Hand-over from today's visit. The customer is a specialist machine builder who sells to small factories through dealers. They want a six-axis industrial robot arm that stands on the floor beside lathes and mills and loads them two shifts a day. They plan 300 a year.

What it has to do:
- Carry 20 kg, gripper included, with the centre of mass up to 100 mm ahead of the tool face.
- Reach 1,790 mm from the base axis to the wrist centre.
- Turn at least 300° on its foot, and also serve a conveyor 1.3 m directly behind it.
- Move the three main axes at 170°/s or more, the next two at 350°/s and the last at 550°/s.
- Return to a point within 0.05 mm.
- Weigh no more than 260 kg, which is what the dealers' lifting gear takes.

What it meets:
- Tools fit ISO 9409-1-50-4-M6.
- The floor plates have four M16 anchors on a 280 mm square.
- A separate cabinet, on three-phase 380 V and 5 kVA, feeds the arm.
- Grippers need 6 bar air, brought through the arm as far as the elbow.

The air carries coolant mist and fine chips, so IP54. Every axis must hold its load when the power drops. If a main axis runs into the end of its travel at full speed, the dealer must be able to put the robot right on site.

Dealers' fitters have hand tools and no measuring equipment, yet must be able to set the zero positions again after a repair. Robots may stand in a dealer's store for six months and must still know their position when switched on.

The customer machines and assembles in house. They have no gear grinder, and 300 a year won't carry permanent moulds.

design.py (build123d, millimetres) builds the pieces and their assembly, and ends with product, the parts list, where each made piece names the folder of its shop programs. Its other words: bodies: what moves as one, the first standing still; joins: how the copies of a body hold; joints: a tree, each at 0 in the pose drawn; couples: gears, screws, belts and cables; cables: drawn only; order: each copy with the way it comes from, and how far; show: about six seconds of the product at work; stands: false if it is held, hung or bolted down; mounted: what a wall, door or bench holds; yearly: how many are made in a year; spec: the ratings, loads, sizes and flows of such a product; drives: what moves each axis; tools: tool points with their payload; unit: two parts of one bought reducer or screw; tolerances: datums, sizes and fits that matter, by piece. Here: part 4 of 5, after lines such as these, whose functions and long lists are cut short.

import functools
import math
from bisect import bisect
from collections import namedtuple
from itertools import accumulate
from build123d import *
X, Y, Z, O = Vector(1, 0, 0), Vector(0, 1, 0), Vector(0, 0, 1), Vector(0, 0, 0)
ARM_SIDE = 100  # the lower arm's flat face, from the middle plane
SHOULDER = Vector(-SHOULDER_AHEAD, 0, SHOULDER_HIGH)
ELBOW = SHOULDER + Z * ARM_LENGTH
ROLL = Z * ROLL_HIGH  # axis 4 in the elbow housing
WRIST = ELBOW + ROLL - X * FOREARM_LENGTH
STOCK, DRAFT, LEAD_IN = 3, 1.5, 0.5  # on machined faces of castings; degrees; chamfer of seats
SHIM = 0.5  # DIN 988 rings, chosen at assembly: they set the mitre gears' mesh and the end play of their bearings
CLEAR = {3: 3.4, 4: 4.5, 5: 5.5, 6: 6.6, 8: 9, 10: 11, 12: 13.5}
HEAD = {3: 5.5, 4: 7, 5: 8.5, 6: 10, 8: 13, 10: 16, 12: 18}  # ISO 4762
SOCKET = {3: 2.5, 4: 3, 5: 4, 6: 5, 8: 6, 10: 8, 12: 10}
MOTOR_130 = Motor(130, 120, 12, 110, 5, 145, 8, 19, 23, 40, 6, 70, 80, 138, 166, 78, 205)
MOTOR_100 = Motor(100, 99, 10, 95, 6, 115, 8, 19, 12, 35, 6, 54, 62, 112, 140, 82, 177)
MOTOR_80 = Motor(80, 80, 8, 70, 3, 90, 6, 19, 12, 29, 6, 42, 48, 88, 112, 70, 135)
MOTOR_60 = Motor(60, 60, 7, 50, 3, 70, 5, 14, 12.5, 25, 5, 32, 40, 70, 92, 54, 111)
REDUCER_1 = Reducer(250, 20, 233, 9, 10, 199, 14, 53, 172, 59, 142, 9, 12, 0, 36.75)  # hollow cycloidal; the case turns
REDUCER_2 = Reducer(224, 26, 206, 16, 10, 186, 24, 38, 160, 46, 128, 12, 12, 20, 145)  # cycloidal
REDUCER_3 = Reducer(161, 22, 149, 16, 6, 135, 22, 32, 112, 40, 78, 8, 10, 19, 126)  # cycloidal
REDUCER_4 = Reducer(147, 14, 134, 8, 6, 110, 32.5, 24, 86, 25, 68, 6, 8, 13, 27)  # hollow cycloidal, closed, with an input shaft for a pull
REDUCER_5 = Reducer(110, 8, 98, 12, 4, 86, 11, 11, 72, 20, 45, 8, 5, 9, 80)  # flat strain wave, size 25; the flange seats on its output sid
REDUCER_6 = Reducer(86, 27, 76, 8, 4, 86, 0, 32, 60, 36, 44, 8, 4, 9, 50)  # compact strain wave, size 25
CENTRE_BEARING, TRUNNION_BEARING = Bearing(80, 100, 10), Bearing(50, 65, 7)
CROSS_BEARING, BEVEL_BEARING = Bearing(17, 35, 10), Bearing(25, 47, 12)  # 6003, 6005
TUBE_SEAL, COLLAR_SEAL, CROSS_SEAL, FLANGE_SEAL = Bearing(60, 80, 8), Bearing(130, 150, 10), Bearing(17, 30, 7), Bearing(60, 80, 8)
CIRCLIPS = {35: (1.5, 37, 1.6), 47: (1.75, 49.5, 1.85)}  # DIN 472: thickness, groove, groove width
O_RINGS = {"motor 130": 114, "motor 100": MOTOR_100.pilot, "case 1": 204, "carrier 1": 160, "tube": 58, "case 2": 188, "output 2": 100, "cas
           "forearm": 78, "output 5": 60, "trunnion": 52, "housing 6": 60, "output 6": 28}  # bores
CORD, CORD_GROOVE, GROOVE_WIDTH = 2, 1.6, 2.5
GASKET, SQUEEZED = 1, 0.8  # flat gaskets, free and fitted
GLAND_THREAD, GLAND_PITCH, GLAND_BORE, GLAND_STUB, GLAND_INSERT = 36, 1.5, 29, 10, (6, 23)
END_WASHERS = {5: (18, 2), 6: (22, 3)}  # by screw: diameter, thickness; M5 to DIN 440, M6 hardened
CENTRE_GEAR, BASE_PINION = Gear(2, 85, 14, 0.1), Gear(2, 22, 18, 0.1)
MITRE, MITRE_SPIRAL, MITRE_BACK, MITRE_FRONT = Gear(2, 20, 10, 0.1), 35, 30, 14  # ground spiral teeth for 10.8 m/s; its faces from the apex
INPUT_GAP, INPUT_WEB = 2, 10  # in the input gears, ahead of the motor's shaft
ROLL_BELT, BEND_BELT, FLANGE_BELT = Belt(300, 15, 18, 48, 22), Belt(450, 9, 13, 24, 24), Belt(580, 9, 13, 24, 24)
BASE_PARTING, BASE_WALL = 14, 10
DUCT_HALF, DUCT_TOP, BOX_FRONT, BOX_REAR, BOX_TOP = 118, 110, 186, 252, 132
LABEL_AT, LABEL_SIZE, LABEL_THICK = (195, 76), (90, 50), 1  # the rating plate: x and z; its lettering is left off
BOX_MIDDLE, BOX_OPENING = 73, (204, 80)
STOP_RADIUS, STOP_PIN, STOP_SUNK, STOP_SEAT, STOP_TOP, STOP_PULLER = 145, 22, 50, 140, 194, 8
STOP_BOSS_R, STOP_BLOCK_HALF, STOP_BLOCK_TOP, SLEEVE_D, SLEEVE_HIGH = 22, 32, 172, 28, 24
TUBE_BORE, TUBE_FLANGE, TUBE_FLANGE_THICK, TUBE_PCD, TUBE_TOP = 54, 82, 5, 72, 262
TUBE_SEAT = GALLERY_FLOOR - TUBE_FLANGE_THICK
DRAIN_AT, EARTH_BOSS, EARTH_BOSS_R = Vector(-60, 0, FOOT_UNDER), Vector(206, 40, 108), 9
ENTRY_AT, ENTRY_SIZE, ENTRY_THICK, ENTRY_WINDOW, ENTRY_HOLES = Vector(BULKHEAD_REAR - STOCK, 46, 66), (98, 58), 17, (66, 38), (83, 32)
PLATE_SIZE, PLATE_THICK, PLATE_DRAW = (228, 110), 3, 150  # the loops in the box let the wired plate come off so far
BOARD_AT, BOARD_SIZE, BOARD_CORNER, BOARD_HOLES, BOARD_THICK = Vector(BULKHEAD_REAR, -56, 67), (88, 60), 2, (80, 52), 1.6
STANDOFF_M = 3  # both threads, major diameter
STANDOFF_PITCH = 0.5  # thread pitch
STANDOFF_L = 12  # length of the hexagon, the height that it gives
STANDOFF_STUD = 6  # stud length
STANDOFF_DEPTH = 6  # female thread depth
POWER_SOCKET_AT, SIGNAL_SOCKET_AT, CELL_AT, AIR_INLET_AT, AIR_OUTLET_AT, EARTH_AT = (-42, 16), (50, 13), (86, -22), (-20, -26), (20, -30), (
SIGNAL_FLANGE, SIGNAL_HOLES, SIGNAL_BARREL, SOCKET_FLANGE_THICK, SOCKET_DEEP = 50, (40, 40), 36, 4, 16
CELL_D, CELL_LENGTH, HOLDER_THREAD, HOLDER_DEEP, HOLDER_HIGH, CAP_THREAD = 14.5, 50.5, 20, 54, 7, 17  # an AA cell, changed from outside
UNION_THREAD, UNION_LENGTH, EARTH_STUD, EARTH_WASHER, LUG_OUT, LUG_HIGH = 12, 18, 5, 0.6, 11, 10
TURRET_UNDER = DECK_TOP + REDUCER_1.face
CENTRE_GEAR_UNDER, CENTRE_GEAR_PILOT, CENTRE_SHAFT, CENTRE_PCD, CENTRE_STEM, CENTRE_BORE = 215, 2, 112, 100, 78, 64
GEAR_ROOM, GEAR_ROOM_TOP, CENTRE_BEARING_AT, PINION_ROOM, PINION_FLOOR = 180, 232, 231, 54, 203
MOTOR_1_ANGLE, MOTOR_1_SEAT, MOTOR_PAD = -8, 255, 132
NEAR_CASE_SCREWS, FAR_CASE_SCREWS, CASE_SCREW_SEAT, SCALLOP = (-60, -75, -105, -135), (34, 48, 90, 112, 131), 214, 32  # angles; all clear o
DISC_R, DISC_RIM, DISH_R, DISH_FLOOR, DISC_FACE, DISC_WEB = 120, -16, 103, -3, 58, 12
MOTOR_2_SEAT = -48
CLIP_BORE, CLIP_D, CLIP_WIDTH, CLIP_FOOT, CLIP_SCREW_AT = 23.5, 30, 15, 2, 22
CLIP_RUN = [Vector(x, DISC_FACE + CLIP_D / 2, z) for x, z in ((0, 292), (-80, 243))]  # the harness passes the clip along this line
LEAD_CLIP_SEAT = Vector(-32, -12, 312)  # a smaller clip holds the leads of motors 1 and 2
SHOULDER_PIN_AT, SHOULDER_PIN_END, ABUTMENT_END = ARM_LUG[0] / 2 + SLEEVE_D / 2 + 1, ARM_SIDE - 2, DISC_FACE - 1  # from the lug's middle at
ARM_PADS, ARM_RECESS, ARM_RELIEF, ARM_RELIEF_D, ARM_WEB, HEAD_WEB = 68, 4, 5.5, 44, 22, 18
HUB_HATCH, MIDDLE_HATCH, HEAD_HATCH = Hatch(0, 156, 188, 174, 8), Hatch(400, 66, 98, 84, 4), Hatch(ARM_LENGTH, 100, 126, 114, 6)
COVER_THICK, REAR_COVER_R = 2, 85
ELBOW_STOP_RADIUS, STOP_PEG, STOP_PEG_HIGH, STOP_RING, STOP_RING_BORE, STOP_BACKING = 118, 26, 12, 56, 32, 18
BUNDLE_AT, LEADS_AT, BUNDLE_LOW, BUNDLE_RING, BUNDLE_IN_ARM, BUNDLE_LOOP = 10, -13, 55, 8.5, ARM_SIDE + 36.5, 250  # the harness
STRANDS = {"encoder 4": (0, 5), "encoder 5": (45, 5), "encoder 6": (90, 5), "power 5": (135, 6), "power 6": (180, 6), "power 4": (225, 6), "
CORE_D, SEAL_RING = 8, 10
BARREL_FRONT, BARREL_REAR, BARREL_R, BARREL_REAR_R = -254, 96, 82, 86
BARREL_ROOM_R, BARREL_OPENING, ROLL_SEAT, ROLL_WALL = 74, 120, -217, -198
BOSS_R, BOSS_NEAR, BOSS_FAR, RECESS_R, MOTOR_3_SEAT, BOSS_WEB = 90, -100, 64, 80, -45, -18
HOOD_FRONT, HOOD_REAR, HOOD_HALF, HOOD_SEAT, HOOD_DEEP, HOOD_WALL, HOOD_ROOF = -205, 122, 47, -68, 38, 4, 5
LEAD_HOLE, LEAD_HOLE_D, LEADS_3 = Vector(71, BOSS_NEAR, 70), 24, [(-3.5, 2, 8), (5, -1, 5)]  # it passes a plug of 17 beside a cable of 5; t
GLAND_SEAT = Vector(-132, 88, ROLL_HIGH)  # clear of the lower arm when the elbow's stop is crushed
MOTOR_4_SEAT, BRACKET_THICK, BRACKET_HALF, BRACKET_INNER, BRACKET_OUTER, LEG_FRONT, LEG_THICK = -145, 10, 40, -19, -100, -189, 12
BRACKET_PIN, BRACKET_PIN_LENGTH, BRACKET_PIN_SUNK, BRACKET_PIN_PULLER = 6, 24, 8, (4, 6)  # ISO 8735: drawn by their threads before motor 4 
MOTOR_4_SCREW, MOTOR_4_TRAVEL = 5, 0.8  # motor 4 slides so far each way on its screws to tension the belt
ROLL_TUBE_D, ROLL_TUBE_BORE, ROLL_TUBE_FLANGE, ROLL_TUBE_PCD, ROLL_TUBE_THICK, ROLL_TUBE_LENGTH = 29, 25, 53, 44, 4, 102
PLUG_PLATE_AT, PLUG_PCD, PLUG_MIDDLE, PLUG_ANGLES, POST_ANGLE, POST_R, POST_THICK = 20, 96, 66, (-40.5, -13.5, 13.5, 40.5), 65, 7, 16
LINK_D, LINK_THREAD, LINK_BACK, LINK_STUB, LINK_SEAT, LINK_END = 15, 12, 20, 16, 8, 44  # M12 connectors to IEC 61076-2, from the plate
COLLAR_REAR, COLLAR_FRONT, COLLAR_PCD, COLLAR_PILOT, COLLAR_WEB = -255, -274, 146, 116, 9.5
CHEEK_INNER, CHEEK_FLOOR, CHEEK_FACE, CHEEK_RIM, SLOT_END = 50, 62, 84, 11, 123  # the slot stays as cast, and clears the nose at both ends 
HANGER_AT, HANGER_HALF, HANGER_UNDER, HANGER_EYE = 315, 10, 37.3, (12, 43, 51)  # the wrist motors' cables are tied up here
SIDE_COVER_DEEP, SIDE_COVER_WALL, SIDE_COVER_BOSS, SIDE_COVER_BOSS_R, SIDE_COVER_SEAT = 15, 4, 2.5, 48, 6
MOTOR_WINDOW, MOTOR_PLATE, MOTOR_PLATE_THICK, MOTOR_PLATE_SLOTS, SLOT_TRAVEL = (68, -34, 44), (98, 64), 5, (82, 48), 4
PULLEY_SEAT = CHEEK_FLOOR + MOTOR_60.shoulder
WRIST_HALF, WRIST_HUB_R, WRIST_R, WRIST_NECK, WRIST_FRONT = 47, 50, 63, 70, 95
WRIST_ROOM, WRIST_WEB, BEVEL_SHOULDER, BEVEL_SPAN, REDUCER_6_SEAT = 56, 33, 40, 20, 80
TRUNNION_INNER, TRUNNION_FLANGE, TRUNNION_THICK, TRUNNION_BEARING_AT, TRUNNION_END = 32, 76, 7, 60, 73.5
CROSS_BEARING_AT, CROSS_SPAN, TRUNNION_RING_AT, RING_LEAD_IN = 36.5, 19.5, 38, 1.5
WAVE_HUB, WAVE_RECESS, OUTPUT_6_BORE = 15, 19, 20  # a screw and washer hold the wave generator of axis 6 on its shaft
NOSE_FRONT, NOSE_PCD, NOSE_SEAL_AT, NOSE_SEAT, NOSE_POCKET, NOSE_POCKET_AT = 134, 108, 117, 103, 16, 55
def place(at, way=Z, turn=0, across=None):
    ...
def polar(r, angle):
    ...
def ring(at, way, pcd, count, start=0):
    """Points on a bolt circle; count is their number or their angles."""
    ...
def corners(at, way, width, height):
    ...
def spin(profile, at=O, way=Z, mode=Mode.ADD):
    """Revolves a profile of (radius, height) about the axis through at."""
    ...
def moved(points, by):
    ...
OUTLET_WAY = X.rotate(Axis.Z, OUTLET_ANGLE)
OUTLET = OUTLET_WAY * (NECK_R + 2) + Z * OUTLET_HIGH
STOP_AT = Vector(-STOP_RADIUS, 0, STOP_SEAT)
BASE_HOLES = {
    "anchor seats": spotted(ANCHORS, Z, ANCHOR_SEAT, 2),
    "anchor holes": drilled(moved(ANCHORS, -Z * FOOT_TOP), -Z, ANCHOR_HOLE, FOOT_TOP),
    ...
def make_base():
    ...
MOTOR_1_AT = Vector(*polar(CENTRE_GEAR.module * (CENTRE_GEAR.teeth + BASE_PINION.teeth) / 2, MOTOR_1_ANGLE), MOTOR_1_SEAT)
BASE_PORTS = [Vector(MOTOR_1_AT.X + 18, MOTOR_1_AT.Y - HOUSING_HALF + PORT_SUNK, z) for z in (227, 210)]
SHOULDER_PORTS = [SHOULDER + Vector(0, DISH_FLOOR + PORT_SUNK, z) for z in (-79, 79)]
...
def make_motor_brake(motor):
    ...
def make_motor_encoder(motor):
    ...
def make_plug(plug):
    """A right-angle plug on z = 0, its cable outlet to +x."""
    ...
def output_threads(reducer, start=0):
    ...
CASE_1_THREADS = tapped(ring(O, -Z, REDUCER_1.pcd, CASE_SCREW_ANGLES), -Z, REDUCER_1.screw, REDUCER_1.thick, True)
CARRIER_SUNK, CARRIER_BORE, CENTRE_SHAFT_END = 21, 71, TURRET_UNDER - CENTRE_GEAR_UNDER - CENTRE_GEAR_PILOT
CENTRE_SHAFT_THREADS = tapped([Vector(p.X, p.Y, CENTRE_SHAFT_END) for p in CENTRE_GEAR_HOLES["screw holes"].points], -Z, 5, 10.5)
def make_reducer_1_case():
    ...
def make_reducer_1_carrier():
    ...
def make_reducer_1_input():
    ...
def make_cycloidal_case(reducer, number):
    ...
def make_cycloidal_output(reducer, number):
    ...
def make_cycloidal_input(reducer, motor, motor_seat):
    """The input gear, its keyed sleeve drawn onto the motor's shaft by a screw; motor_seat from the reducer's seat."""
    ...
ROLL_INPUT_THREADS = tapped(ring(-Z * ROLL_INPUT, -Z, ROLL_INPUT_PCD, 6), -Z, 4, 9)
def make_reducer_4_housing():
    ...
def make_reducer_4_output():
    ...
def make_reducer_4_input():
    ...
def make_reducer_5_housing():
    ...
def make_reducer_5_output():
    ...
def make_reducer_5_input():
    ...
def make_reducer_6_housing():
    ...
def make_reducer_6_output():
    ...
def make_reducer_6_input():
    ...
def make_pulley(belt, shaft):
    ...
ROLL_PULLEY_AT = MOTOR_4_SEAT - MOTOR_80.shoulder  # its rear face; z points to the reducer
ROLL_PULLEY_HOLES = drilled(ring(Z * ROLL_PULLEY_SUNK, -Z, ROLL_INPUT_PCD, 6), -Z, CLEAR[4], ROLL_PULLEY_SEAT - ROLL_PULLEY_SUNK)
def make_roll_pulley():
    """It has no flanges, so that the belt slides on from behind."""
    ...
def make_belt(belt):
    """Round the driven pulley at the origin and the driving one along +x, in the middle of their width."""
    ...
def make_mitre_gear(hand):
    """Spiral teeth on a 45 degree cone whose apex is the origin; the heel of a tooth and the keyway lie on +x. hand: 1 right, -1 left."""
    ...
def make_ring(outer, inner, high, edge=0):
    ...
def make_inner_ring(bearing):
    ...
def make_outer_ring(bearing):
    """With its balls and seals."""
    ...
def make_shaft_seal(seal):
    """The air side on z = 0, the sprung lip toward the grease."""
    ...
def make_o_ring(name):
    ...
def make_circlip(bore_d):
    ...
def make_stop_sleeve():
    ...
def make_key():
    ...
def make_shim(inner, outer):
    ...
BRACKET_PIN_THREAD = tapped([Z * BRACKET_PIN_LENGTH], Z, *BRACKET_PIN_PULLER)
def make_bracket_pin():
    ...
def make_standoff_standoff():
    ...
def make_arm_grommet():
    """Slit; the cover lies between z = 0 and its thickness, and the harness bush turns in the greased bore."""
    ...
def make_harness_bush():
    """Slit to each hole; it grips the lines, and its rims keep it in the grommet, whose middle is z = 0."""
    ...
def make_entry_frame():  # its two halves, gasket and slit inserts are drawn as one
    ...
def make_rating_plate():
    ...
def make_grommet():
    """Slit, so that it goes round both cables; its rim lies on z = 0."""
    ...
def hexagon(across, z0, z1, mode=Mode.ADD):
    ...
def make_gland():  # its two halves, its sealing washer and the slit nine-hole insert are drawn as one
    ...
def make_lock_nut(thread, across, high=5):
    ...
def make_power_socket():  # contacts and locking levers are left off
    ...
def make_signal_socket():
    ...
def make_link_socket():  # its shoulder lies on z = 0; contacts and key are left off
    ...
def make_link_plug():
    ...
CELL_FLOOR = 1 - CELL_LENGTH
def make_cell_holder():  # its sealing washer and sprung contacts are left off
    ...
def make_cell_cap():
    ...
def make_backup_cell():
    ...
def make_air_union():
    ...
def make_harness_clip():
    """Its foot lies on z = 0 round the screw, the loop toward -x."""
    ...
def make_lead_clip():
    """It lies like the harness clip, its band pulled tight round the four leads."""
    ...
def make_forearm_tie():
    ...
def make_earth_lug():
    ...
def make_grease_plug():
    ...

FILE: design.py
@functools.cache
def make_screw(standard, size, length):
    with BuildPart() as screw:
        tip = 0.12 * min(size, 5)
        shank = [(0, -length), (size / 2 - tip, -length), (size / 2, tip - length), (size / 2, 0)]
        if standard == "ISO7380":
            high = 0.55 * size
            spin([*shank, (0.95 * size, 0), (0.95 * size, 0.4), (0.75 * size, 0.7 * high), (0.4 * size, high), (0, high)])
            hexagon(0.6 * size, 0.4 * high, high, Mode.SUBTRACT)
        else:
            spin([*shank, (HEAD[size] / 2, 0), *ending(HEAD[size] / 2, size, 0.1 * size), (0, size)])
            hexagon(SOCKET[size], 0.45 * size, size, Mode.SUBTRACT)
    return screw.part


# ================================================================ where everything stands
AT_ARM, AT_ELBOW, AT_WRIST = Pos(SHOULDER + Y * ARM_SIDE), Pos(ELBOW), Pos(WRIST)
AT_REDUCER_1, AT_CENTRE_GEAR = place(Z * TURRET_UNDER, -Z), place(Z * CENTRE_GEAR_UNDER, Z, MOTOR_1_ANGLE)
AT_REDUCER_2, AT_REDUCER_3 = place(SHOULDER + Y * DISC_FACE, Y), place(ELBOW + Y * BOSS_FAR, Y)
AT_REDUCER_4, AT_REDUCER_5, AT_REDUCER_6 = place(ELBOW + ROLL + X * ROLL_SEAT, -X), place(WRIST + Y * CHEEK_FLOOR, -Y), place(WRIST - X * REDUCER_6_SEAT, -X)
AT_COLLAR, AT_FOREARM_FLANGE = place(ELBOW + ROLL + X * COLLAR_AT, -X), place(ELBOW + ROLL + X * COLLAR_FRONT, -X)
AT_BRACKET, AT_HOOD = Pos(ELBOW + BRACKET_AT), place(ELBOW + ROLL + Y * (HOOD_SEAT - SQUEEZED), -Y)
AT_ROLL_PULLEY = place(ELBOW + ROLL + X * ROLL_PULLEY_AT, -X, across=-Y)
AT_REAR_COVER, AT_PLATE = place(ELBOW + ROLL + X * (BARREL_REAR + SQUEEZED), X), place(Vector(BOX_REAR + SQUEEZED, 0, BOX_MIDDLE), X)
AT_BOARD, AT_ENTRY = place(BOARD_AT + X * STANDOFF_L, X), place(ENTRY_AT, X)
AT_LABEL = place(Vector(LABEL_AT[0], (LABEL_AT[1] - BASE_PARTING) * math.tan(math.radians(DRAFT)) - DUCT_HALF, LABEL_AT[1]), (-Y).rotate(Axis.X, -DRAFT))
AT_CLIPS = [place(CLIP_SEAT, Y, across=CLIP_ACROSS), place(LEAD_CLIP_SEAT, -Y, across=-X), AT_ARM * place(ARM_CLIP_SEAT, Y)]
AT_CROSS, AT_NOSE = place(WRIST, -Y), place(WRIST, -X)
AT_BEVEL = AT_NOSE * Rot(0, 0, 180 / MITRE.teeth)  # a gap faces the other gear's tooth
AT_HATCHES = [AT_ARM * place(Vector(0, ARM_PADS + SQUEEZED, hatch.at), Y) for hatch in (HUB_HATCH, MIDDLE_HATCH, HEAD_HATCH)]
AT_MOTOR_PLATES = [place(WRIST + Vector(BELT_SPANS[side], side * CHEEK_FLOOR, 0), Y * side) for side in (1, -1)]
AT_SIDE_COVERS = [place(WRIST + Y * side * (CHEEK_FACE + SQUEEZED), Y * side) for side in (1, -1)]
UNDER_COVER = Pos(0, 0, -(GASKET + SQUEEZED) / 2)
AT_SHOULDER_PINS, AT_PEG = [place(p, Y) for p in TURRET_HOLES["stop pin holes"].points], AT_ARM * place(ARM_STOPS[1], -Y)
AT_PLUG_PLATE = place(ELBOW + ROLL + X * PLUG_PLATE_AT, X)
AT_LINKS = dict(zip(("encoder 6", "power 6", "power 5", "encoder 5"), (place(ELBOW + p, X) for p in WRIST_LINKS)))
AT_POWER_LINKS, AT_ENCODER_LINKS = ([AT_LINKS[f"{kind} {k}"] for k in (5, 6)] for kind in ("power", "encoder"))
AT_CELL = AT_PLATE * Pos(*CELL_AT, PLATE_THICK)
AT_UNIONS = [AT_PLATE * Pos(*AIR_INLET_AT, PLATE_THICK), AT_REAR_COVER * Pos(*AIR_OUTLET_AT, COVER_THICK)]
AT_SOCKETS = [AT_PLATE * Pos(*at, PLATE_THICK) for at in (POWER_SOCKET_AT, SIGNAL_SOCKET_AT)]
AT_EARTHS = [AT_PLATE * place((*EARTH_AT, 0), -Z), place(EARTH_BOSS, X, across=-Y)]
AT_WRIST_PLUGS = [AT_WRIST * place(port.points[0] - port.way, port.way, across=Y) for port in (*WRIST_PORTS.values(), FOREARM_HOLES["sight hole"])]
# Each motor: its size, its place, the turn of its rotor, the turn of its plugs, and the link that carries it.
Drive = namedtuple("Drive", "motor at rotor plugs link")
DRIVES = [
    Drive(MOTOR_130, place(MOTOR_1_AT, Z, across=-Y), 90 + MOTOR_1_ANGLE + 180 / BASE_PINION.teeth, 180, "turret"),
    Drive(MOTOR_130, place(SHOULDER + Y * MOTOR_2_SEAT, -Y, across=-Z), 90, 0, "turret"),
    Drive(MOTOR_100, place(ELBOW + Y * MOTOR_3_SEAT, -Y, across=-Z), 90, 0, "elbow housing"),
    Drive(MOTOR_80, place(ELBOW + MOTOR_4_AT, X, across=Y), 180 / ROLL_BELT.driving, 90, "elbow housing"),
    Drive(MOTOR_60, place(WRIST + Vector(BELT_SPANS[1], CHEEK_FLOOR, 0), -Y, across=Z), -90, 180, "forearm"),
    Drive(MOTOR_60, place(WRIST + Vector(BELT_SPANS[-1], -CHEEK_FLOOR, 0), Y, across=Z), 90, 0, "forearm"),
]


def rotor_at(drive):
    return drive.at * Rot(0, 0, drive.rotor)


def plug_at(drive, which):
    return drive.at * place(sockets(drive.motor)[which], X, drive.plugs)


def on_stub(at, shoulder):
    """The place of a gear or pulley that stands against the shoulder of a shaft pointing down."""
    return at * place(-Z * shoulder, -Z)


AT_PINION, AT_MOTOR_PULLEY = (on_stub(rotor_at(DRIVES[k]), DRIVES[k].motor.shoulder) for k in (0, 3))
AT_PULLEYS = [on_stub(AT_REDUCER_5, MOTOR_60.shoulder), on_stub(rotor_at(DRIVES[4]), MOTOR_60.shoulder), AT_CROSS * Pos(0, 0, PULLEY_SEAT), on_stub(rotor_at(DRIVES[5]), MOTOR_60.shoulder)]
PINION_ENDS = [AT_PINION * Pos(0, 0, BASE_PINION.width), AT_MOTOR_PULLEY * Pos(0, 0, ROLL_BELT.pulley_width)]
STUB_ENDS = [*[at * Pos(0, 0, BEND_BELT.pulley_width) for at in AT_PULLEYS], *[at * place(Z * MITRE_FRONT, -Z) for at in (AT_CROSS, AT_BEVEL)], AT_BEVEL * Pos(0, 0, REDUCER_6_SEAT + WAVE_HUB)]


def bends(corners):
    """Stations (body, point, direction) along straights and arcs through corners (body, point, radius)."""
    points = [Vector(point) for _, point, _ in corners]
    ways = [(b - a).normalized() for a, b in zip(points, points[1:])]
    stations = [(corners[0][0], points[0], ways[0])]
    for (body, _, r), p, a, b in zip(corners[1:], points[1:], ways, ways[1:]):
        turn, side = math.radians(a.get_angle(b)), (b - a * a.dot(b)).normalized()
        start, count = p - a * r * math.tan(turn / 2), 2 if turn < 1 else 4
        for t in (turn * k / count for k in range(count + 1)):
            stations.append((body, start + (a * math.sin(t) + side * (1 - math.cos(t))) * r, a * math.cos(t) + side * math.sin(t)))
    return stations + [(corners[-1][0], points[-1], ways[-1])]


def beside(stations, offset):
    """The way of one cable of a bundle, which keeps its place in it round every bend."""
    laid, before = [], stations[0][2]
    for body, point, way in stations:
        offset, before = offset - (before + way) * (offset.dot(way) / (1 + before.dot(way))), way
        laid.append((body, point + offset, way))
    return laid


# The harness from the base's tube to the elbow's gland
IN_TUBE = Z * TUBE_SEAT
TRUNK = bends([
    ("base", IN_TUBE + Y * BUNDLE_AT, 0), ("turret", (0, BUNDLE_AT, CLIP_RUN[0].Z + 4), 30), ("turret", CLIP_RUN[0], 30), ("turret", CLIP_RUN[1], 32), ("turret", (CLIP_RUN[1].X, BUNDLE_LOOP, CLIP_RUN[1].Z), 78),
    ("turret", SHOULDER + Y * BUNDLE_LOOP, 78), ("lower arm", SHOULDER + Y * BUNDLE_IN_ARM, 30), ("lower arm", ELBOW + Y * BUNDLE_IN_ARM, 30),
    ("elbow housing", ELBOW + Y * BUNDLE_LOOP, 72), ("elbow housing", ELBOW + Vector(GLAND_SEAT.X, BUNDLE_LOOP, GLAND_SEAT.Z), 90), ("elbow housing", ELBOW + GLAND_SEAT - Y * GLAND_STUB, 0)])


def in_line(a, b):
    return math.hypot(a.X - b.X, a.Z - b.Z) < 0.01


def strand(name):
    """One of the eight lines round the power cable of motor 3."""
    laid = beside(TRUNK, Vector(*polar(BUNDLE_RING, 90 - STRANDS[name][0])))
    sealed = [any(in_line(middle, seal) for seal in (SHOULDER, ELBOW, ELBOW + GLAND_SEAT)) for _, middle, _ in TRUNK]
    return [(body, middle + (p - middle) * (SEAL_RING / BUNDLE_RING if spread else 1), way) for (body, p, way), (_, middle, _), spread in zip(laid, TRUNK, sealed)]


def on_trunk(at):
    """The place of a seal, its holes turned to the lines."""
    return next(place(at, -way, across=p - middle) for (_, p, way), (_, middle, _) in zip(strand("encoder 4"), TRUNK) if in_line(middle, at))


def over(holes, grip, at=Pos()):
    """The places of screws that clamp 'grip' on the face of these holes."""
    return [at * place(p + holes.way * grip, holes.way) for p in holes.points]


def sunk_in(holes, at):
    return over(holes, -holes.sunk, at)


def motor_screws(*drives):
    return [d.at * Pos(p) for d in drives for p in ring(Z * d.motor.plate, Z, d.motor.pcd, 4, 45)]


def both_cheeks(name, grip):
    return [at for side in (1, -1) for at in over(cheek_holes(side)[name], grip, AT_WRIST)]


# Socket cap screws are of grade 12.9 and tightened by torque; the reducers carry their torque by friction, as their makers intend.
Screws = namedtuple("Screws", "size length places body standard", defaults=("ISO4762",))
SCREWS = {
    "Base tube screw": Screws(4, 12, over(BASE_HOLES["tube threads"], TUBE_FLANGE_THICK), "base"),
    "Carrier screw": Screws(12, 70, over(BASE_HOLES["carrier threads"], REDUCER_1.face + REDUCER_1.below - CARRIER_SUNK), "base"),
    "Entry screw": Screws(4, 22, over(BASE_HOLES["entry threads"], ENTRY_THICK), "base"),
    "Socket screw, thread lock": Screws(4, 8, over(SOCKET_THREADS, SOCKET_FLANGE_THICK, AT_PLATE), "base"),
    "Plate screw": Screws(5, 10, over(BASE_HOLES["plate threads"], SQUEEZED + PLATE_THICK), "base", "ISO7380"),
    "Earth screw": Screws(EARTH_STUD, 12, [AT_PLATE * Pos(*EARTH_AT, PLATE_THICK)], "base", "ISO7380"),
    "Base earth screw": Screws(EARTH_STUD, 10, over(BASE_HOLES["earth thread"], EARTH_WASHER + 1), "base"),
    "Board screw, thread lock": Screws(3, 6, [AT_BOARD * Pos(p) for p in corners(Z * BOARD_THICK, Z, *BOARD_HOLES)], "base"),
    "Centre gear screw, thread lock": Screws(5, 16, sunk_in(CENTRE_GEAR_HOLES["screw holes"], AT_CENTRE_GEAR), "centre gear"),
    "Turret screw": Screws(10, 35, over(CASE_1_THREADS, CASE_SCREW_SEAT - TURRET_UNDER, AT_REDUCER_1), "turret"),
    "Turret motor screw, thread lock": Screws(8, 25, motor_screws(*DRIVES[:2]), "turret"),
    "Clip screw": Screws(6, 12, [at * Pos(0, 0, CLIP_FOOT) for at in AT_CLIPS], ["turret", "turret", "lower arm"]),
    "Pinion screw, thread lock": Screws(6, 16, [at * Pos(0, 0, END_WASHERS[6][1]) for at in PINION_ENDS], ["rotor 1", "rotor 4"]),
    "Input gear screw, thread lock": Screws(6, 25, [on_stub(rotor_at(d), d.motor.stub + INPUT_GAP + INPUT_WEB) for d in DRIVES[1:3]], ["rotor 2", "rotor 3"]),
    "Reducer 2 screw": Screws(10, 45, over(TURRET_HOLES["reducer 2 threads"], REDUCER_2.thick), "turret"),
    "Hub screw": Screws(12, 35, over(ARM_HOLES["hub screw seats"], -2, AT_ARM), "lower arm"),
    "Head screw": Screws(10, 30, over(ARM_HOLES["head screw seats"], -2, AT_ARM), "lower arm"),
    "Arm cover screw": Screws(5, 10, over(ARM_HOLES["cover threads"], SQUEEZED + COVER_THICK, AT_ARM), "lower arm", "ISO7380"),
    "Reducer 3 screw": Screws(6, 35, over(ELBOW_HOLES["reducer 3 threads"], REDUCER_3.thick, AT_ELBOW), "elbow housing"),
    "Motor 3 screw": Screws(8, 25, motor_screws(DRIVES[2]), "elbow housing"),
    "Reducer 4 screw": Screws(6, 25, over(ELBOW_HOLES["reducer 4 threads"], REDUCER_4.thick, AT_ELBOW), "elbow housing"),
    "Roll pulley screw, thread lock": Screws(4, 22, sunk_in(ROLL_PULLEY_HOLES, AT_ROLL_PULLEY), "roll input"),
    "Motor 4 screw": Screws(MOTOR_4_SCREW, 20, [at * Pos(0, 0, 1) for at in motor_screws(DRIVES[3])], "elbow housing"),
    "Bracket screw": Screws(6, 20, over(ELBOW_HOLES["bracket threads"], LEG_THICK, AT_ELBOW), "elbow housing"),
    "Roll tube screw, thread lock": Screws(4, 10, over(COLLAR_HOLES["tube threads"], ROLL_TUBE_THICK, AT_COLLAR), "forearm"),
    "Plug plate screw, thread lock": Screws(5, 10, over(ELBOW_HOLES["plug plate threads"], COVER_THICK, AT_ELBOW), "elbow housing", "ISO7380"),
    "Hood screw": Screws(5, 40, sunk_in(HOOD_HOLES["screw holes"], AT_HOOD), "elbow housing"),
    "Rear cover screw": Screws(5, 10, over(ELBOW_HOLES["rear cover threads"], SQUEEZED + COVER_THICK, AT_ELBOW), "elbow housing", "ISO7380"),
    "Collar screw": Screws(8, 20, sunk_in(COLLAR_HOLES["screw holes"], AT_COLLAR), "forearm"),
    "Forearm flange screw": Screws(8, 25, sunk_in(FOREARM_FLANGE_HOLES["collar screw holes"], AT_FOREARM_FLANGE), "forearm"),
    "Forearm screw": Screws(6, 25, sunk_in(FOREARM_FLANGE_HOLES["forearm screw holes"], AT_FOREARM_FLANGE), "forearm"),
    "Cheek screw": Screws(4, 14, both_cheeks("ring threads", REDUCER_5.thick), "forearm"),
    "Wrist motor screw": Screws(5, 12, motor_screws(*DRIVES[4:]), "forearm"),
    "Motor plate screw": Screws(4, 12, both_cheeks("motor plate threads", MOTOR_PLATE_THICK + 0.8), "forearm"),
    "Side cover screw": Screws(4, 16, both_cheeks("cover threads", SQUEEZED + SIDE_COVER_SEAT), "forearm"),
    "Stub screw, thread lock": Screws(5, 12, [at * Pos(0, 0, END_WASHERS[5][1]) for at in STUB_ENDS], ["bend input", "rotor 5", "cross shaft", "rotor 6", "cross shaft", "bevel shaft", "bevel shaft"]),
    "Wrist screw": Screws(5, 16, over(output_threads(REDUCER_5, 22.5), WRIST_SEAT - WRIST_WEB, AT_REDUCER_5), "wrist"),
    "Trunnion screw": Screws(4, 16, over(WRIST_HOLES["trunnion threads"], TRUNNION_THICK, AT_WRIST), "wrist"),
    "Reducer 6 screw": Screws(4, 35, over(WRIST_HOLES["reducer 6 threads"], REDUCER_6.thick, AT_WRIST), "wrist"),

    "Nose screw": Screws(4, 16, over(WRIST_HOLES["nose threads"], NOSE_SEAT - WRIST_FRONT, AT_WRIST), "wrist"),
    "Tool flange screw": Screws(4, 16, sunk_in(TOOL_FLANGE_HOLES["screw holes"], AT_NOSE), "tool flange"),
}


def screws(name):
    row = SCREWS[name]
    return [at * make_screw(row.standard, row.size, row.length) for at in row.places]


def copied(piece, places):
    return [at * piece for at in places]


def motor_parts(make, *numbers):
    part = make(DRIVES[numbers[0] - 1].motor)
    return [(rotor_at(DRIVES[k - 1]) if make is make_motor_rotor else DRIVES[k - 1].at) * part for k in numbers]


def in_groove(at, z, way):
    return at * Pos(Z * z - way * (CORD_GROOVE / 2))


def lifted(at, *heights):
    return [at * Pos(0, 0, z) for z in heights]


if __name__ == "__main__":
    assembly = Compound(children=[
        Pos() * make_base(),  # Base-1
        Pos(0, 0, TUBE_SEAT) * make_base_cable_tube(),  # Base cable tube-1
        in_groove(Pos(), TUBE_SEAT, Z) * make_o_ring("tube"),  # Tube O-ring-1
        Pos(STOP_AT - Z * STOP_SUNK) * make_stop_pin(),  # Stop pin-1
        Pos(-STOP_RADIUS, 0, STOP_TOP - SLEEVE_HIGH) * make_stop_sleeve(),  # Base buffer-1
        AT_LABEL * make_rating_plate(),  # Rating plate-1
        AT_ENTRY * make_entry_frame(),  # Entry frame-1
        AT_PLATE * UNDER_COVER * make_plate_gasket(),  # Plate gasket-1
        AT_PLATE * make_connector_plate(),  # Connector plate-1
        AT_SOCKETS[0] * make_power_socket(),  # Power socket-1
        AT_SOCKETS[1] * make_signal_socket(),  # Signal socket-1
        AT_CELL * make_cell_holder(),  # Cell holder-1
        AT_CELL * Pos(0, 0, -PLATE_THICK - 5) * make_lock_nut(HOLDER_THREAD, 24),  # Cell holder nut-1
        AT_CELL * Pos(0, 0, CELL_FLOOR) * make_backup_cell(),  # Backup cell-1
        AT_CELL * make_cell_cap(),  # Cell cap-1
        *copied(make_standoff_standoff(), over(BASE_HOLES["standoff threads"], 0)),  # Standoff
        AT_BOARD * make_encoder_board(),  # Encoder board-1
        *copied(make_ring(10, 5.3, EARTH_WASHER), AT_EARTHS),  # Earth toothed washer
        *copied(make_earth_lug(), [at * Pos(0, 0, EARTH_WASHER) for at in AT_EARTHS]),  # Earth lug
        AT_EARTHS[0] * Pos(0, 0, EARTH_WASHER + 1) * make_lock_nut(EARTH_STUD, 8, 4.7),  # Earth nut-1
        *copied(make_air_union(), AT_UNIONS),  # Air union
        *copied(make_lock_nut(UNION_THREAD, 17), [AT_UNIONS[0] * Pos(0, 0, -PLATE_THICK - 5), AT_UNIONS[1] * Pos(0, 0, -COVER_THICK - 5)]),  # Union nut
        *copied(make_arm_grommet(), AT_HATCHES[::2]),  # Arm grommet
        *copied(make_harness_bush(), [on_trunk(at.position + Y * COVER_THICK / 2) for at in AT_HATCHES[::2]]),  # Harness bush
        on_trunk(ELBOW + GLAND_SEAT) * make_gland(),  # Cable gland-1
        AT_REDUCER_1 * make_reducer_1_carrier(),  # Reducer 1 carrier-1
        AT_REDUCER_1 * make_reducer_1_case(),  # Reducer 1 case-1
        AT_REDUCER_1 * Rot(0, 0, -MOTOR_1_ANGLE) * make_reducer_1_input(),  # Reducer 1 input-1
        in_groove(AT_REDUCER_1, REDUCER_1.face, Z) * make_o_ring("carrier 1"),  # Carrier 1 O-ring-1
        in_groove(AT_REDUCER_1, 0, -Z) * make_o_ring("case 1"),  # Case 1 O-ring-1
        AT_CENTRE_GEAR * make_centre_gear(),  # Centre gear-1
        Pos(0, 0, CENTRE_BEARING_AT) * make_inner_ring(CENTRE_BEARING),  # Centre bearing inner ring-1
        Pos(0, 0, CENTRE_BEARING_AT) * make_outer_ring(CENTRE_BEARING),  # Centre bearing outer ring-1
        Pos() * make_turret(),  # Turret-1
        place(Z * (TUBE_SEAL_AT + TUBE_SEAL.width), -Z) * make_shaft_seal(TUBE_SEAL),  # Tube seal-1
        *copied(make_harness_clip(), AT_CLIPS[::2]),  # Harness clip
        AT_CLIPS[1] * make_lead_clip(),  # Lead clip-1
        *copied(make_shoulder_stop_pin(), [at * Pos(0, 0, -STOP_SUNK) for at in AT_SHOULDER_PINS]),  # Shoulder stop pin
        *copied(make_stop_sleeve(), [at * Pos(0, 0, SHOULDER_PIN_END - ABUTMENT_END - SLEEVE_HIGH) for at in AT_SHOULDER_PINS]),  # Shoulder buffer
        *copied(make_grease_plug(), [*[place(p, -Y) for p in BASE_PORTS + SHOULDER_PORTS + moved(ELBOW_PORTS, ELBOW)], *[AT_ARM * place(p, Y) for p in ARM_PORTS], *AT_WRIST_PLUGS, place(OUTLET - OUTLET_WAY * 2, OUTLET_WAY, across=Z)]),  # Grease plug
        *motor_parts(make_motor_housing, 1, 2),  # Motor 130 housing
        *motor_parts(make_motor_stator, 1, 2),  # Motor 130 stator
        *motor_parts(make_motor_rotor, 1, 2),  # Motor 130 rotor
        *motor_parts(make_motor_brake, 1, 2),  # Motor 130 brake
        *motor_parts(make_motor_encoder, 1, 2),  # Motor 130 encoder
        *copied(make_o_ring("motor 130"), [in_groove(d.at, 0, -Z) for d in DRIVES[:2]]),  # Motor 130 O-ring
        *motor_parts(make_motor_housing, 3),  # Motor 100 housing
        *motor_parts(make_motor_stator, 3),  # Motor 100 stator
        *motor_parts(make_motor_rotor, 3),  # Motor 100 rotor
        *motor_parts(make_motor_brake, 3),  # Motor 100 brake
        *motor_parts(make_motor_encoder, 3),  # Motor 100 encoder
        DRIVES[2].at * Pos(0, 0, -GROOVE_WIDTH / 2) * make_o_ring("motor 100"),  # Motor 100 O-ring-1
        *motor_parts(make_motor_housing, 4),  # Motor 80 housing
        *motor_parts(make_motor_stator, 4),  # Motor 80 stator
        *motor_parts(make_motor_rotor, 4),  # Motor 80 rotor
        *motor_parts(make_motor_brake, 4),  # Motor 80 brake
        *motor_parts(make_motor_encoder, 4),  # Motor 80 encoder
        *motor_parts(make_motor_housing, 5, 6),  # Motor 60 housing
        *motor_parts(make_motor_stator, 5, 6),  # Motor 60 stator
        *motor_parts(make_motor_rotor, 5, 6),  # Motor 60 rotor
        *motor_parts(make_motor_brake, 5, 6),  # Motor 60 brake
        *motor_parts(make_motor_encoder, 5, 6),  # Motor 60 encoder
        *copied(make_plug(POWER_PLUG), [plug_at(d, 0) for d in DRIVES[:3]]),  # Large power plug
        *copied(make_plug(SMALL_PLUG), [plug_at(d, 0) for d in DRIVES[3:]]),  # Small power plug
        *copied(make_plug(SMALL_PLUG), [plug_at(d, 1) for d in DRIVES]),  # Encoder plug
        AT_PINION * make_base_pinion(),  # Base pinion-1
        AT_MOTOR_PULLEY * make_pulley(ROLL_BELT, MOTOR_80.shaft),  # Roll motor pulley-1
        *copied(make_ring(10, 5.3, 1), motor_screws(DRIVES[3])),  # Motor 4 washer
        *copied(make_ring(END_WASHERS[6][0], CLEAR[6], END_WASHERS[6][1]), PINION_ENDS),  # Pinion washer
        AT_REDUCER_2 * make_cycloidal_case(REDUCER_2, 2),  # Reducer 2 case-1
        AT_REDUCER_2 * make_cycloidal_output(REDUCER_2, 2),  # Reducer 2 output-1
        AT_REDUCER_2 * make_cycloidal_input(REDUCER_2, MOTOR_130, MOTOR_2_SEAT - DISC_FACE),  # Reducer 2 input gear-1
        in_groove(AT_REDUCER_2, 0, -Z) * make_o_ring("case 2"),  # Case 2 O-ring-1
        in_groove(AT_REDUCER_2, REDUCER_2.face, Z) * make_o_ring("output 2"),  # Output 2 O-ring-1
        AT_ARM * make_lower_arm(),  # Lower arm-1
        AT_PEG * make_ring(STOP_RING_BORE + 0.4, STOP_PEG - 0.6, STOP_PEG_HIGH, 0.5),  # Arm buffer-1
        AT_PEG * make_crush_ring(),  # Crush ring-1
        AT_HATCHES[0] * UNDER_COVER * make_hub_gasket(),  # Hub gasket-1
        AT_HATCHES[1] * UNDER_COVER * make_middle_gasket(),  # Middle gasket-1
        AT_HATCHES[2] * UNDER_COVER * make_head_gasket(),  # Head gasket-1
        AT_HATCHES[0] * make_hub_cover(),  # Hub cover-1
        AT_HATCHES[1] * make_middle_cover(),  # Middle cover-1
        AT_HATCHES[2] * make_head_cover(),  # Head cover-1
        AT_REDUCER_3 * make_cycloidal_case(REDUCER_3, 3),  # Reducer 3 case-1
        AT_REDUCER_3 * make_cycloidal_output(REDUCER_3, 3),  # Reducer 3 output-1
        AT_REDUCER_3 * make_cycloidal_input(REDUCER_3, MOTOR_100, MOTOR_3_SEAT - BOSS_FAR),  # Reducer 3 input gear-1
        in_groove(AT_REDUCER_3, 0, -Z) * make_o_ring("case 3"),  # Case 3 O-ring-1
        in_groove(AT_REDUCER_3, REDUCER_3.face, Z) * make_o_ring("output 3"),  # Output 3 O-ring-1
        AT_ELBOW * make_elbow_housing(),  # Elbow housing-1
        AT_ELBOW * place(LEAD_HOLE, -Y) * make_grommet(),  # Grommet-1
        AT_HOOD * UNDER_COVER * make_hood_gasket(),  # Hood gasket-1
        AT_HOOD * make_hood(),  # Hood-1
        AT_REAR_COVER * UNDER_COVER * make_rear_gasket(),  # Rear gasket-1
        AT_REAR_COVER * make_rear_cover(),  # Rear cover-1
        AT_PLUG_PLATE * make_plug_plate(),  # Plug plate-1
        *copied(make_link_socket(), AT_POWER_LINKS),  # Wrist power socket
        *copied(make_link_socket(), AT_ENCODER_LINKS),  # Wrist encoder socket
        *copied(make_lock_nut(LINK_THREAD, 17), [at * Pos(0, 0, COVER_THICK) for at in AT_LINKS.values()]),  # Socket nut
        *copied(make_link_plug(), AT_POWER_LINKS),  # Wrist power plug
        *copied(make_link_plug(), AT_ENCODER_LINKS),  # Wrist encoder plug
        AT_BRACKET * make_roll_motor_bracket(),  # Roll motor bracket-1
        *copied(make_bracket_pin(), over(ELBOW_HOLES["bracket pin holes"], -BRACKET_PIN_SUNK, AT_ELBOW)),  # Bracket pin
        AT_COLLAR * Pos(0, 0, COLLAR_WEB) * make_roll_cable_tube(),  # Roll cable tube-1
        AT_REDUCER_4 * make_reducer_4_housing(),  # Reducer 4 housing-1
        AT_REDUCER_4 * make_reducer_4_output(),  # Reducer 4 output-1
        AT_REDUCER_4 * make_reducer_4_input(),  # Reducer 4 input-1
        AT_ROLL_PULLEY * make_roll_pulley(),  # Roll pulley-1
        AT_ROLL_PULLEY * make_belt(ROLL_BELT),  # Roll belt-1
        place(ELBOW + ROLL + X * (BARREL_FRONT + 1), X) * make_shaft_seal(COLLAR_SEAL),  # Collar seal-1
        AT_COLLAR * make_collar(),  # Collar-1
        AT_FOREARM_FLANGE * make_forearm_flange(),  # Forearm flange-1
        AT_FOREARM_FLANGE * Pos(0, 0, FOREARM_RING_GROOVE[1] + GROOVE_WIDTH / 2) * make_o_ring("forearm"),  # Forearm O-ring-1
        *copied(make_ring(5, 0, 16, 0.5), over(COLLAR_HOLES["pin hole"], -8.5, AT_COLLAR) + over(FOREARM_HOLES["flange pin hole"], -8.5, AT_WRIST)),  # Forearm pin
        AT_WRIST * make_forearm(),  # Forearm-1
        Pos(WRIST + X * HANGER_AT) * make_forearm_tie(),  # Forearm tie-1
        *copied(make_side_gasket(), [at * UNDER_COVER for at in AT_SIDE_COVERS]),  # Side gasket
        *copied(make_side_cover(), AT_SIDE_COVERS),  # Side cover
        *copied(make_motor_plate(), AT_MOTOR_PLATES),  # Motor plate
        *copied(make_ring(9, 4.3, 0.8), both_cheeks("motor plate threads", MOTOR_PLATE_THICK)),  # Motor plate washer
        *copied(make_pulley(BEND_BELT, STUB), AT_PULLEYS),  # Pulley
        AT_PULLEYS[0] * make_belt(BEND_BELT),  # Bend belt-1
        AT_PULLEYS[2] * make_belt(FLANGE_BELT),  # Flange belt-1
        *copied(make_ring(END_WASHERS[5][0], CLEAR[5], END_WASHERS[5][1]), STUB_ENDS),  # Stub washer
        AT_REDUCER_5 * make_reducer_5_housing(),  # Reducer 5 housing-1
        AT_REDUCER_5 * make_reducer_5_output(),  # Reducer 5 output-1
        AT_REDUCER_5 * make_reducer_5_input(),  # Reducer 5 input-1
        in_groove(AT_REDUCER_5, REDUCER_5.face, Z) * make_o_ring("output 5"),  # Output 5 O-ring-1
        AT_WRIST * make_wrist_body(),  # Wrist body-1
        AT_CROSS * make_trunnion(),  # Trunnion-1
        AT_CROSS * Pos(0, 0, TRUNNION_RING_AT + GROOVE_WIDTH / 2) * make_o_ring("trunnion"),  # Trunnion O-ring-1
        AT_CROSS * make_bearing_ring(),  # Bearing ring-1
        AT_CROSS * Pos(0, 0, TRUNNION_BEARING_AT) * make_inner_ring(TRUNNION_BEARING),  # Trunnion bearing inner ring-1
        AT_CROSS * Pos(0, 0, TRUNNION_BEARING_AT) * make_outer_ring(TRUNNION_BEARING),  # Trunnion bearing outer ring-1
        AT_CROSS * make_cross_shaft(),  # Cross shaft-1
        *copied(make_inner_ring(CROSS_BEARING), lifted(AT_CROSS, CROSS_BEARING_AT, CROSS_BEARING_AT + CROSS_SPAN)),  # Cross bearing inner ring
        *copied(make_outer_ring(CROSS_BEARING), lifted(AT_CROSS, CROSS_BEARING_AT, CROSS_BEARING_AT + CROSS_SPAN)),  # Cross bearing outer ring
        AT_CROSS * Pos(0, 0, CROSS_CLIP_AT) * make_shim(25, CROSS_BEARING.outer),  # Cross shim-1
        AT_CROSS * Pos(0, 0, CROSS_CLIP_AT - CIRCLIPS[CROSS_BEARING.outer][0]) * make_circlip(CROSS_BEARING.outer),  # Cross circlip-1
        AT_CROSS * place(Z * TRUNNION_END, -Z) * make_shaft_seal(CROSS_SEAL),  # Cross seal-1
        AT_BEVEL * make_bevel_shaft(),  # Bevel shaft-1
        *copied(make_inner_ring(BEVEL_BEARING), lifted(AT_NOSE, BEVEL_SHOULDER, BEVEL_SHOULDER + BEVEL_SPAN)),  # Bevel bearing inner ring
        *copied(make_outer_ring(BEVEL_BEARING), lifted(AT_NOSE, BEVEL_SHOULDER, BEVEL_SHOULDER + BEVEL_SPAN)),  # Bevel bearing outer ring
        AT_NOSE * Pos(0, 0, BEVEL_BEARING_END) * make_shim(37, BEVEL_BEARING.outer),  # Bevel shim-1
        AT_NOSE * Pos(0, 0, BEVEL_CLIP_AT) * make_circlip(BEVEL_BEARING.outer),  # Bevel circlip-1
        AT_CROSS * make_mitre_gear(1),  # Mitre gear-1
        AT_BEVEL * make_mitre_gear(-1),  # Left-hand mitre gear-1
        *copied(make_shim(STUB, 20), [at * Pos(0, 0, MITRE_BACK) for at in (AT_CROSS, AT_BEVEL)]),  # Mitre shim
        *copied(make_key(), lifted(AT_CROSS, *CROSS_SHAFT_KEYS) + lifted(AT_BEVEL, *BEVEL_SHAFT_KEYS)),  # Key
        AT_REDUCER_6 * make_reducer_6_housing(),  # Reducer 6 housing-1
        AT_REDUCER_6 * make_reducer_6_output(),  # Reducer 6 output-1
        AT_BEVEL * Pos(0, 0, REDUCER_6_SEAT) * make_reducer_6_input(),  # Reducer 6 input-1
        in_groove(AT_REDUCER_6, 0, -Z) * make_o_ring("housing 6"),  # Housing 6 O-ring-1
        in_groove(AT_REDUCER_6, REDUCER_6.face, Z) * make_o_ring("output 6"),  # Output 6 O-ring-1
        AT_NOSE * make_nose(),  # Nose-1
        AT_NOSE * place(Z * (NOSE_SEAL_AT + FLANGE_SEAL.width), -Z) * make_shaft_seal(FLANGE_SEAL),  # Flange seal-1
        AT_NOSE * make_tool_flange(),  # Tool flange-1
        *screws("Base tube screw"),  # Base tube screw
        *screws("Carrier screw"),  # Carrier screw
        *screws("Entry screw"),  # Entry screw
        *screws("Socket screw, thread lock"),  # Socket screw, thread lock
        *screws("Plate screw"),  # Plate screw
        *screws("Earth screw"),  # Earth screw
        *screws("Base earth screw"),  # Base earth screw
        *screws("Board screw, thread lock"),  # Board screw, thread lock
        *screws("Centre gear screw, thread lock"),  # Centre gear screw, thread lock
        *screws("Turret screw"),  # Turret screw
        *screws("Turret motor screw, thread lock"),  # Turret motor screw, thread lock
        *screws("Clip screw"),  # Clip screw
        *screws("Pinion screw, thread lock"),  # Pinion screw, thread lock
        *screws("Input gear screw, thread lock"),  # Input gear screw, thread lock
        *screws("Reducer 2 screw"),  # Reducer 2 screw
        *screws("Hub screw"),  # Hub screw
        *screws("Head screw"),  # Head screw
        *screws("Arm cover screw"),  # Arm cover screw
        *screws("Reducer 3 screw"),  # Reducer 3 screw
        *screws("Motor 3 screw"),  # Motor 3 screw
        *screws("Reducer 4 screw"),  # Reducer 4 screw
        *screws("Roll pulley screw, thread lock"),  # Roll pulley screw, thread lock
        *screws("Motor 4 screw"),  # Motor 4 screw
        *screws("Bracket screw"),  # Bracket screw
        *screws("Roll tube screw, thread lock"),  # Roll tube screw, thread lock
        *screws("Plug plate screw, thread lock"),  # Plug plate screw, thread lock
        *screws("Hood screw"),  # Hood screw
        *screws("Rear cover screw"),  # Rear cover screw
        *screws("Collar screw"),  # Collar screw
        *screws("Forearm flange screw"),  # Forearm flange screw
        *screws("Forearm screw"),  # Forearm screw
        *screws("Cheek screw"),  # Cheek screw
        *screws("Wrist motor screw"),  # Wrist motor screw
        *screws("Motor plate screw"),  # Motor plate screw
        *screws("Side cover screw"),  # Side cover screw
        *screws("Stub screw, thread lock"),  # Stub screw, thread lock
        *screws("Wrist screw"),  # Wrist screw
        *screws("Trunnion screw"),  # Trunnion screw
        *screws("Reducer 6 screw"),  # Reducer 6 screw
        *screws("Nose screw"),  # Nose screw
        *screws("Tool flange screw"),  # Tool flange screw
    ])


# ================================================================ product
YELLOW, BLACK = "#f6b21b paint", "#2b2b2d paint"
IRON, CAST_ALUMINIUM, ALUMINIUM, GEAR_STEEL = "ductile iron", "aluminium A356", "aluminium 6061-T6", "case-hardening steel 16MnCr5"  # the iron is GJS-500-7
RUBBER = "rubber NBR", "black rubber"


def names(piece, *numbers):
    """Copies of a piece: those numbered, or all of a row of screws."""
    return [f"{piece}-{k}" for k in numbers or range(1, len(SCREWS[piece].places) + 1)]


def first(*pieces):
    return [f"{piece}-1" for piece in pieces]


def made(name, material, finish):
    return {name: {"folder": name.lower().replace(" ", "_"), "material": material, "finish": finish}}


def bought(what, material, finish, grams, *threads):
    return {"bought": what, "material": material, "finish": finish, "grams": grams, **({"threads": [t for row in threads for t in row]} if threads else {})}


def female(holes):
    return [{"male": False, "d": holes.d, "pitch": holes.pitch, "from": p, "to": p - holes.way * holes.depth} for p in holes.points]


def thread(male, d, pitch, start, end):
    return [{"male": male, "d": d, "pitch": pitch, "from": start, "to": end}]


def servo(motor, rating, grams):
    """The five parts of one motor as sold, each with its share of the mass."""
    what, name = f"AC servo motor, {motor.frame} mm frame, {rating}, 6500 rpm, with multi-turn absolute encoder and PTC thermal protector", f"Motor {motor.frame}"
    socket = [thread(True, plug.thread, 1, at, at + X * plug.stub) for plug, at in zip((power_plug(motor), SMALL_PLUG), sockets(motor))]
    return {f"{name} housing": bought(what, "aluminium", "#232325 paint", round(0.2 * grams), socket[0]),
            f"{name} stator": bought(what, "electrical steel", "copper", round(0.38 * grams)),
            f"{name} rotor": bought(what, "steel", "bright steel", round(0.24 * grams), female(end_thread(motor.end_screw, -motor.stub))),
            f"{name} brake": bought(what, "steel", "#232325 paint", round(0.15 * grams)),
            f"{name} encoder": bought(what, "aluminium", "#2f2f32 paint", round(0.03 * grams), socket[1])}


def motor_copies(number, *parts):
    motor = DRIVES[number - 1].motor
    copy = sum(d.motor is motor for d in DRIVES[:number])
    return [f"Motor {motor.frame} {part}-{copy}" for part in parts or ("housing", "stator", "rotor", "brake", "encoder")]


def plug_copies(number):
    return [f"Large power plug-{number}" if number <= 3 else f"Small power plug-{number - 3}", f"Encoder plug-{number}"]


def motor_case(*numbers):
    return [copy for k in numbers for copy in motor_copies(k, "housing", "stator", "brake", "encoder") + plug_copies(k)]


def bearing_rings(name, what, inner_grams, outer_grams):
    return {f"{name} inner ring": bought(what, "bearing steel", "ground steel", inner_grams), f"{name} outer ring": bought(what, "bearing steel", "ground steel", outer_grams)}


def rings(name, number=1):
    return [f"{name} inner ring-{number}", f"{name} outer ring-{number}"]


def seal_entry(seal, grams):
    return bought(f"rotary shaft seal {seal.bore} x {seal.outer} x {seal.width}, type A, fkm", "rubber FKM", "black rubber", grams)


def plug_entry(plug, what, grams):
    return bought(what, "zinc", "#232325 paint", grams, thread(False, plug.thread, 1, O, Z * (plug.stub + 1)))


# Stretched out with its load the arm tilts reducer 1 with 1,300 N m, and with 3,430 N m at the shoulder's peak torque.
UNIT_1 = "hollow two-stage cycloidal reducer 120C, 36.75 to 1, 1176 N m, with angular contact main bearings for 3920 N m"
UNIT_2 = "two-stage cycloidal reducer 125N, 145 to 1, 1225 N m, with input gear and angular contact main bearings for 3430 N m"
UNIT_3 = "two-stage cycloidal reducer 42N, 126 to 1, 412 N m, with input gear and angular contact main bearings for 1660 N m"
# Forearm, wrist and load tilt reducer 4 with 250 N m at rest, 610 N m in a fast move, and 950 N m at most in an emergency stop.
UNIT_4 = "hollow two-stage cycloidal reducer 10C, 27 to 1, 98 N m, bore 31, closed and greased, with input shaft and angular contact main bearings for 686 N m, 1372 N m in a stop"
UNIT_5 = "strain wave reducer, flat unit 25, 80 to 1, 63 N m, with input shaft and crossed roller bearing"
UNIT_6 = "strain wave reducer, compact unit 25, 50 to 1, 39 N m, with crossed roller bearing"
LINKS = {"power": "M-coded, 5 pins and earth, shielded, 630 V 8 A", "encoder": "A-coded, 8 pins, shielded, 30 V 2 A"}
HOLDER = "sealed panel holder M20x1 for one AA cell, IP67, with screw cap and plugged lead"
PIECES = {
    **made("Base", IRON, BLACK), **made("Turret", IRON, YELLOW), **made("Lower arm", IRON, YELLOW),
    **made("Elbow housing", CAST_ALUMINIUM, YELLOW), **made("Hood", CAST_ALUMINIUM, YELLOW), **made("Forearm", CAST_ALUMINIUM, YELLOW),
    **made("Side cover", CAST_ALUMINIUM, YELLOW), **made("Wrist body", CAST_ALUMINIUM, YELLOW),
    **made("Connector plate", "steel DC01", BLACK), **made("Hub cover", "steel DC01", YELLOW), **made("Middle cover", "steel DC01", YELLOW),
    **made("Head cover", "steel DC01", YELLOW), **made("Rear cover", "steel DC01", YELLOW), **made("Motor plate", "mild steel S235", "zinc steel"),
    **made("Plate gasket", *RUBBER), **made("Hub gasket", *RUBBER), **made("Middle gasket", *RUBBER), **made("Head gasket", *RUBBER),
    **made("Hood gasket", *RUBBER), **made("Rear gasket", *RUBBER), **made("Side gasket", *RUBBER), **made("Encoder board", "FR4", "green plastic"),
    **made("Centre gear", GEAR_STEEL, "ground steel"), **made("Base pinion", GEAR_STEEL, "ground steel"), **made("Stop pin", "alloy steel 42CrMo4", "blackened steel"),
    **made("Shoulder stop pin", "alloy steel 42CrMo4", "blackened steel"), **made("Crush ring", "aluminium 1050-H14", YELLOW), **made("Plug plate", "steel DC01", "zinc steel"),
    **made("Base cable tube", "steel C45", "zinc steel"), **made("Roll cable tube", "acetal (POM)", "white plastic"), **made("Roll motor bracket", ALUMINIUM, "aluminium"),
    **made("Collar", "steel C45", YELLOW), **made("Forearm flange", "steel C45", YELLOW), **made("Trunnion", "steel C45", "bright steel"), **made("Bearing ring", ALUMINIUM, "aluminium"),
    **made("Cross shaft", "alloy steel 42CrMo4", "bright steel"), **made("Bevel shaft", "alloy steel 42CrMo4", "bright steel"),

    **made("Nose", ALUMINIUM, "polished aluminium"), **made("Tool flange", "steel C45", "nickel"),
    **servo(MOTOR_130, "380 V, 3.5 kW, 11.1 N m, 24 V brake 20 N m", 12000), **servo(MOTOR_100, "380 V, 1.5 kW, 4.8 N m, 24 V brake 8 N m", 6200),
    **servo(MOTOR_80, "220 V, 750 W, 2.4 N m, 24 V brake 3.8 N m", 3100), **servo(MOTOR_60, "220 V, 400 W, 1.27 N m, 24 V brake 2 N m", 1500),
    "Large power plug": plug_entry(POWER_PLUG, "right-angle servo power plug M23, 8 pins, keyed, 630 V 30 A", 130),
    "Small power plug": plug_entry(SMALL_PLUG, "right-angle servo power plug, 6 pins, keyed, 400 V 14 A", 12),
    "Encoder plug": plug_entry(SMALL_PLUG, "right-angle feedback plug, 7 pins, keyed, shielded", 12),
    "Reducer 1 case": bought(UNIT_1, "alloy steel", "blackened steel", 7200, female(CASE_1_THREADS)),
    "Reducer 1 carrier": bought(UNIT_1, "alloy steel", "grey steel", 10500),
    "Reducer 1 input": bought(UNIT_1, "alloy steel", "bright steel", 1300, female(CENTRE_SHAFT_THREADS)),
    "Reducer 2 case": bought(UNIT_2, "alloy steel", "blackened steel", 5200),
    "Reducer 2 output": bought(UNIT_2, "alloy steel", "grey steel", 8700, female(output_threads(REDUCER_2, 90))),
    "Reducer 2 input gear": bought(UNIT_2, "alloy steel", "bright steel", 550),
    "Reducer 3 case": bought(UNIT_3, "alloy steel", "blackened steel", 2500),
    "Reducer 3 output": bought(UNIT_3, "alloy steel", "grey steel", 3800, female(output_threads(REDUCER_3, 90))),
    "Reducer 3 input gear": bought(UNIT_3, "alloy steel", "bright steel", 540),
    "Reducer 4 housing": bought(UNIT_4, "alloy steel", "grey steel", 2700),
    "Reducer 4 output": bought(UNIT_4, "alloy steel", "grey steel", 1600, female(output_threads(REDUCER_4))),
    "Reducer 4 input": bought(UNIT_4, "alloy steel", "bright steel", 300, female(ROLL_INPUT_THREADS)),
    "Reducer 5 housing": bought(UNIT_5, "alloy steel", "grey steel", 760),
    "Reducer 5 output": bought(UNIT_5, "bearing steel", "bright steel", 480, female(output_threads(REDUCER_5, 22.5))),
    "Reducer 5 input": bought(UNIT_5, "alloy steel", "bright steel", 120, female(end_thread(5, -MOTOR_60.stub))),
    "Reducer 6 housing": bought(UNIT_6, "alloy steel", "grey steel", 780),
    "Reducer 6 output": bought(UNIT_6, "bearing steel", "bright steel", 330, female(output_threads(REDUCER_6, 22.5))),
    "Reducer 6 input": bought(UNIT_6, "alloy steel", "bright steel", 190),
    **bearing_rings("Centre bearing", "thin section bearing 80 x 100 x 10, radial, 15 kN", 63, 89),
    **bearing_rings("Trunnion bearing", "thin section bearing 50 x 65 x 7, radial, sealed, 6.1 kN", 21, 30),
    **{f"{name} {side} ring": {"bought": f"BEARING {size}"} for name, size in (("Cross bearing", 6003), ("Bevel bearing", 6005)) for side in ("inner", "outer")},
    "Tube seal": seal_entry(TUBE_SEAL, 35), "Collar seal": seal_entry(COLLAR_SEAL, 85), "Cross seal": seal_entry(CROSS_SEAL, 7), "Flange seal": seal_entry(FLANGE_SEAL, 35),
    **{f"{name.capitalize()} O-ring": {"bought": f"ORING {d}x{CORD}"} for name, d in O_RINGS.items()},
    "Cross circlip": {**bought("bore circlip DIN 472 35 x 1.5", "spring steel", "blackened steel", 3.5), "flexible": True},
    "Bevel circlip": {**bought("bore circlip DIN 472 47 x 1.75", "spring steel", "blackened steel", 6), "flexible": True},
    **{name: bought(f"spiral mitre gear, module 2, 20 teeth, {MITRE_SPIRAL} degrees {hand} hand, bore 14 with keyway, teeth hardened and ground", "alloy steel", "ground steel", 85)
       for name, hand in (("Mitre gear", "right"), ("Left-hand mitre gear", "left"))},
    "Pulley": bought("timing pulley HTD 5M, 24 teeth, 9 mm belt, bore 14, keyway, no hub", "aluminium 6061", "aluminium", 32),
    "Roll motor pulley": bought("timing pulley HTD 5M, 22 teeth, 15 mm belt, bore 19, keyway, no hub", "steel C45", "blackened steel", 80),
    "Roll pulley": bought("timing pulley HTD 5M, 48 teeth, 15 mm belt, no flanges, bored 31 and drilled to order", "aluminium 6061", "aluminium", 160),
    **{name: {**bought(f"timing belt HTD 5M, 5 mm pitch, {belt.width} wide, endless, {belt.length} long", "rubber", "black rubber", grams), "flexible": True}
       for name, belt, grams in (("Roll belt", ROLL_BELT, 15), ("Bend belt", BEND_BELT, 14), ("Flange belt", FLANGE_BELT, 18))},
    **{f"{name} shim": bought(f"shim ring {size} x {SHIM}, steel, DIN 988", "steel", "bright steel", grams) for name, size, grams in (("Mitre", "14 x 20", 0.6), ("Cross", "25 x 35", 1.8), ("Bevel", "37 x 47", 2.6))},
    "Key": bought("parallel key DIN6885 A 5 x 5 x 10, steel C45", "steel C45", "bright steel", 1.8),
    "Pinion washer": bought("shaft end washer M6, 6.6 x 22 x 3, hardened to 45 HRC", "steel", "blackened steel", 8.1),
    "Stub washer": bought("large washer DIN 440 M5, 5.5 x 18 x 2", "steel", "zinc steel", 3.6),
    "Motor plate washer": {"bought": "ISO7089 M4"}, "Motor 4 washer": {"bought": f"ISO7089 M{MOTOR_4_SCREW}"}, "Forearm pin": {"bought": "ISO2338 5x16"},
    "Bracket pin": bought(f"pull dowel ISO 8735 {BRACKET_PIN} x {BRACKET_PIN_LENGTH}, hardened, with vent flat and puller thread M4", "steel", "ground steel", 4.6, female(BRACKET_PIN_THREAD)),
    "Standoff": bought("male-female hexagon standoff M3 x 12 + 6, 5.5 across flats, brass", "brass", "brass", 2.67, thread(True, STANDOFF_M, STANDOFF_PITCH, -Z * 1.5 * STANDOFF_PITCH, -Z * STANDOFF_STUD),
                       thread(False, STANDOFF_M, STANDOFF_PITCH, Z * STANDOFF_L, Z * (STANDOFF_L - STANDOFF_DEPTH))),
    "Grommet": bought(f"slit grommet for a {LEAD_HOLE_D} mm hole and two cables of 8 and 5 mm", *RUBBER, 7),
    "Arm grommet": bought("slit rubber grommet for a 50 mm hole, 50 x 32, 2 mm panel", *RUBBER, 18),
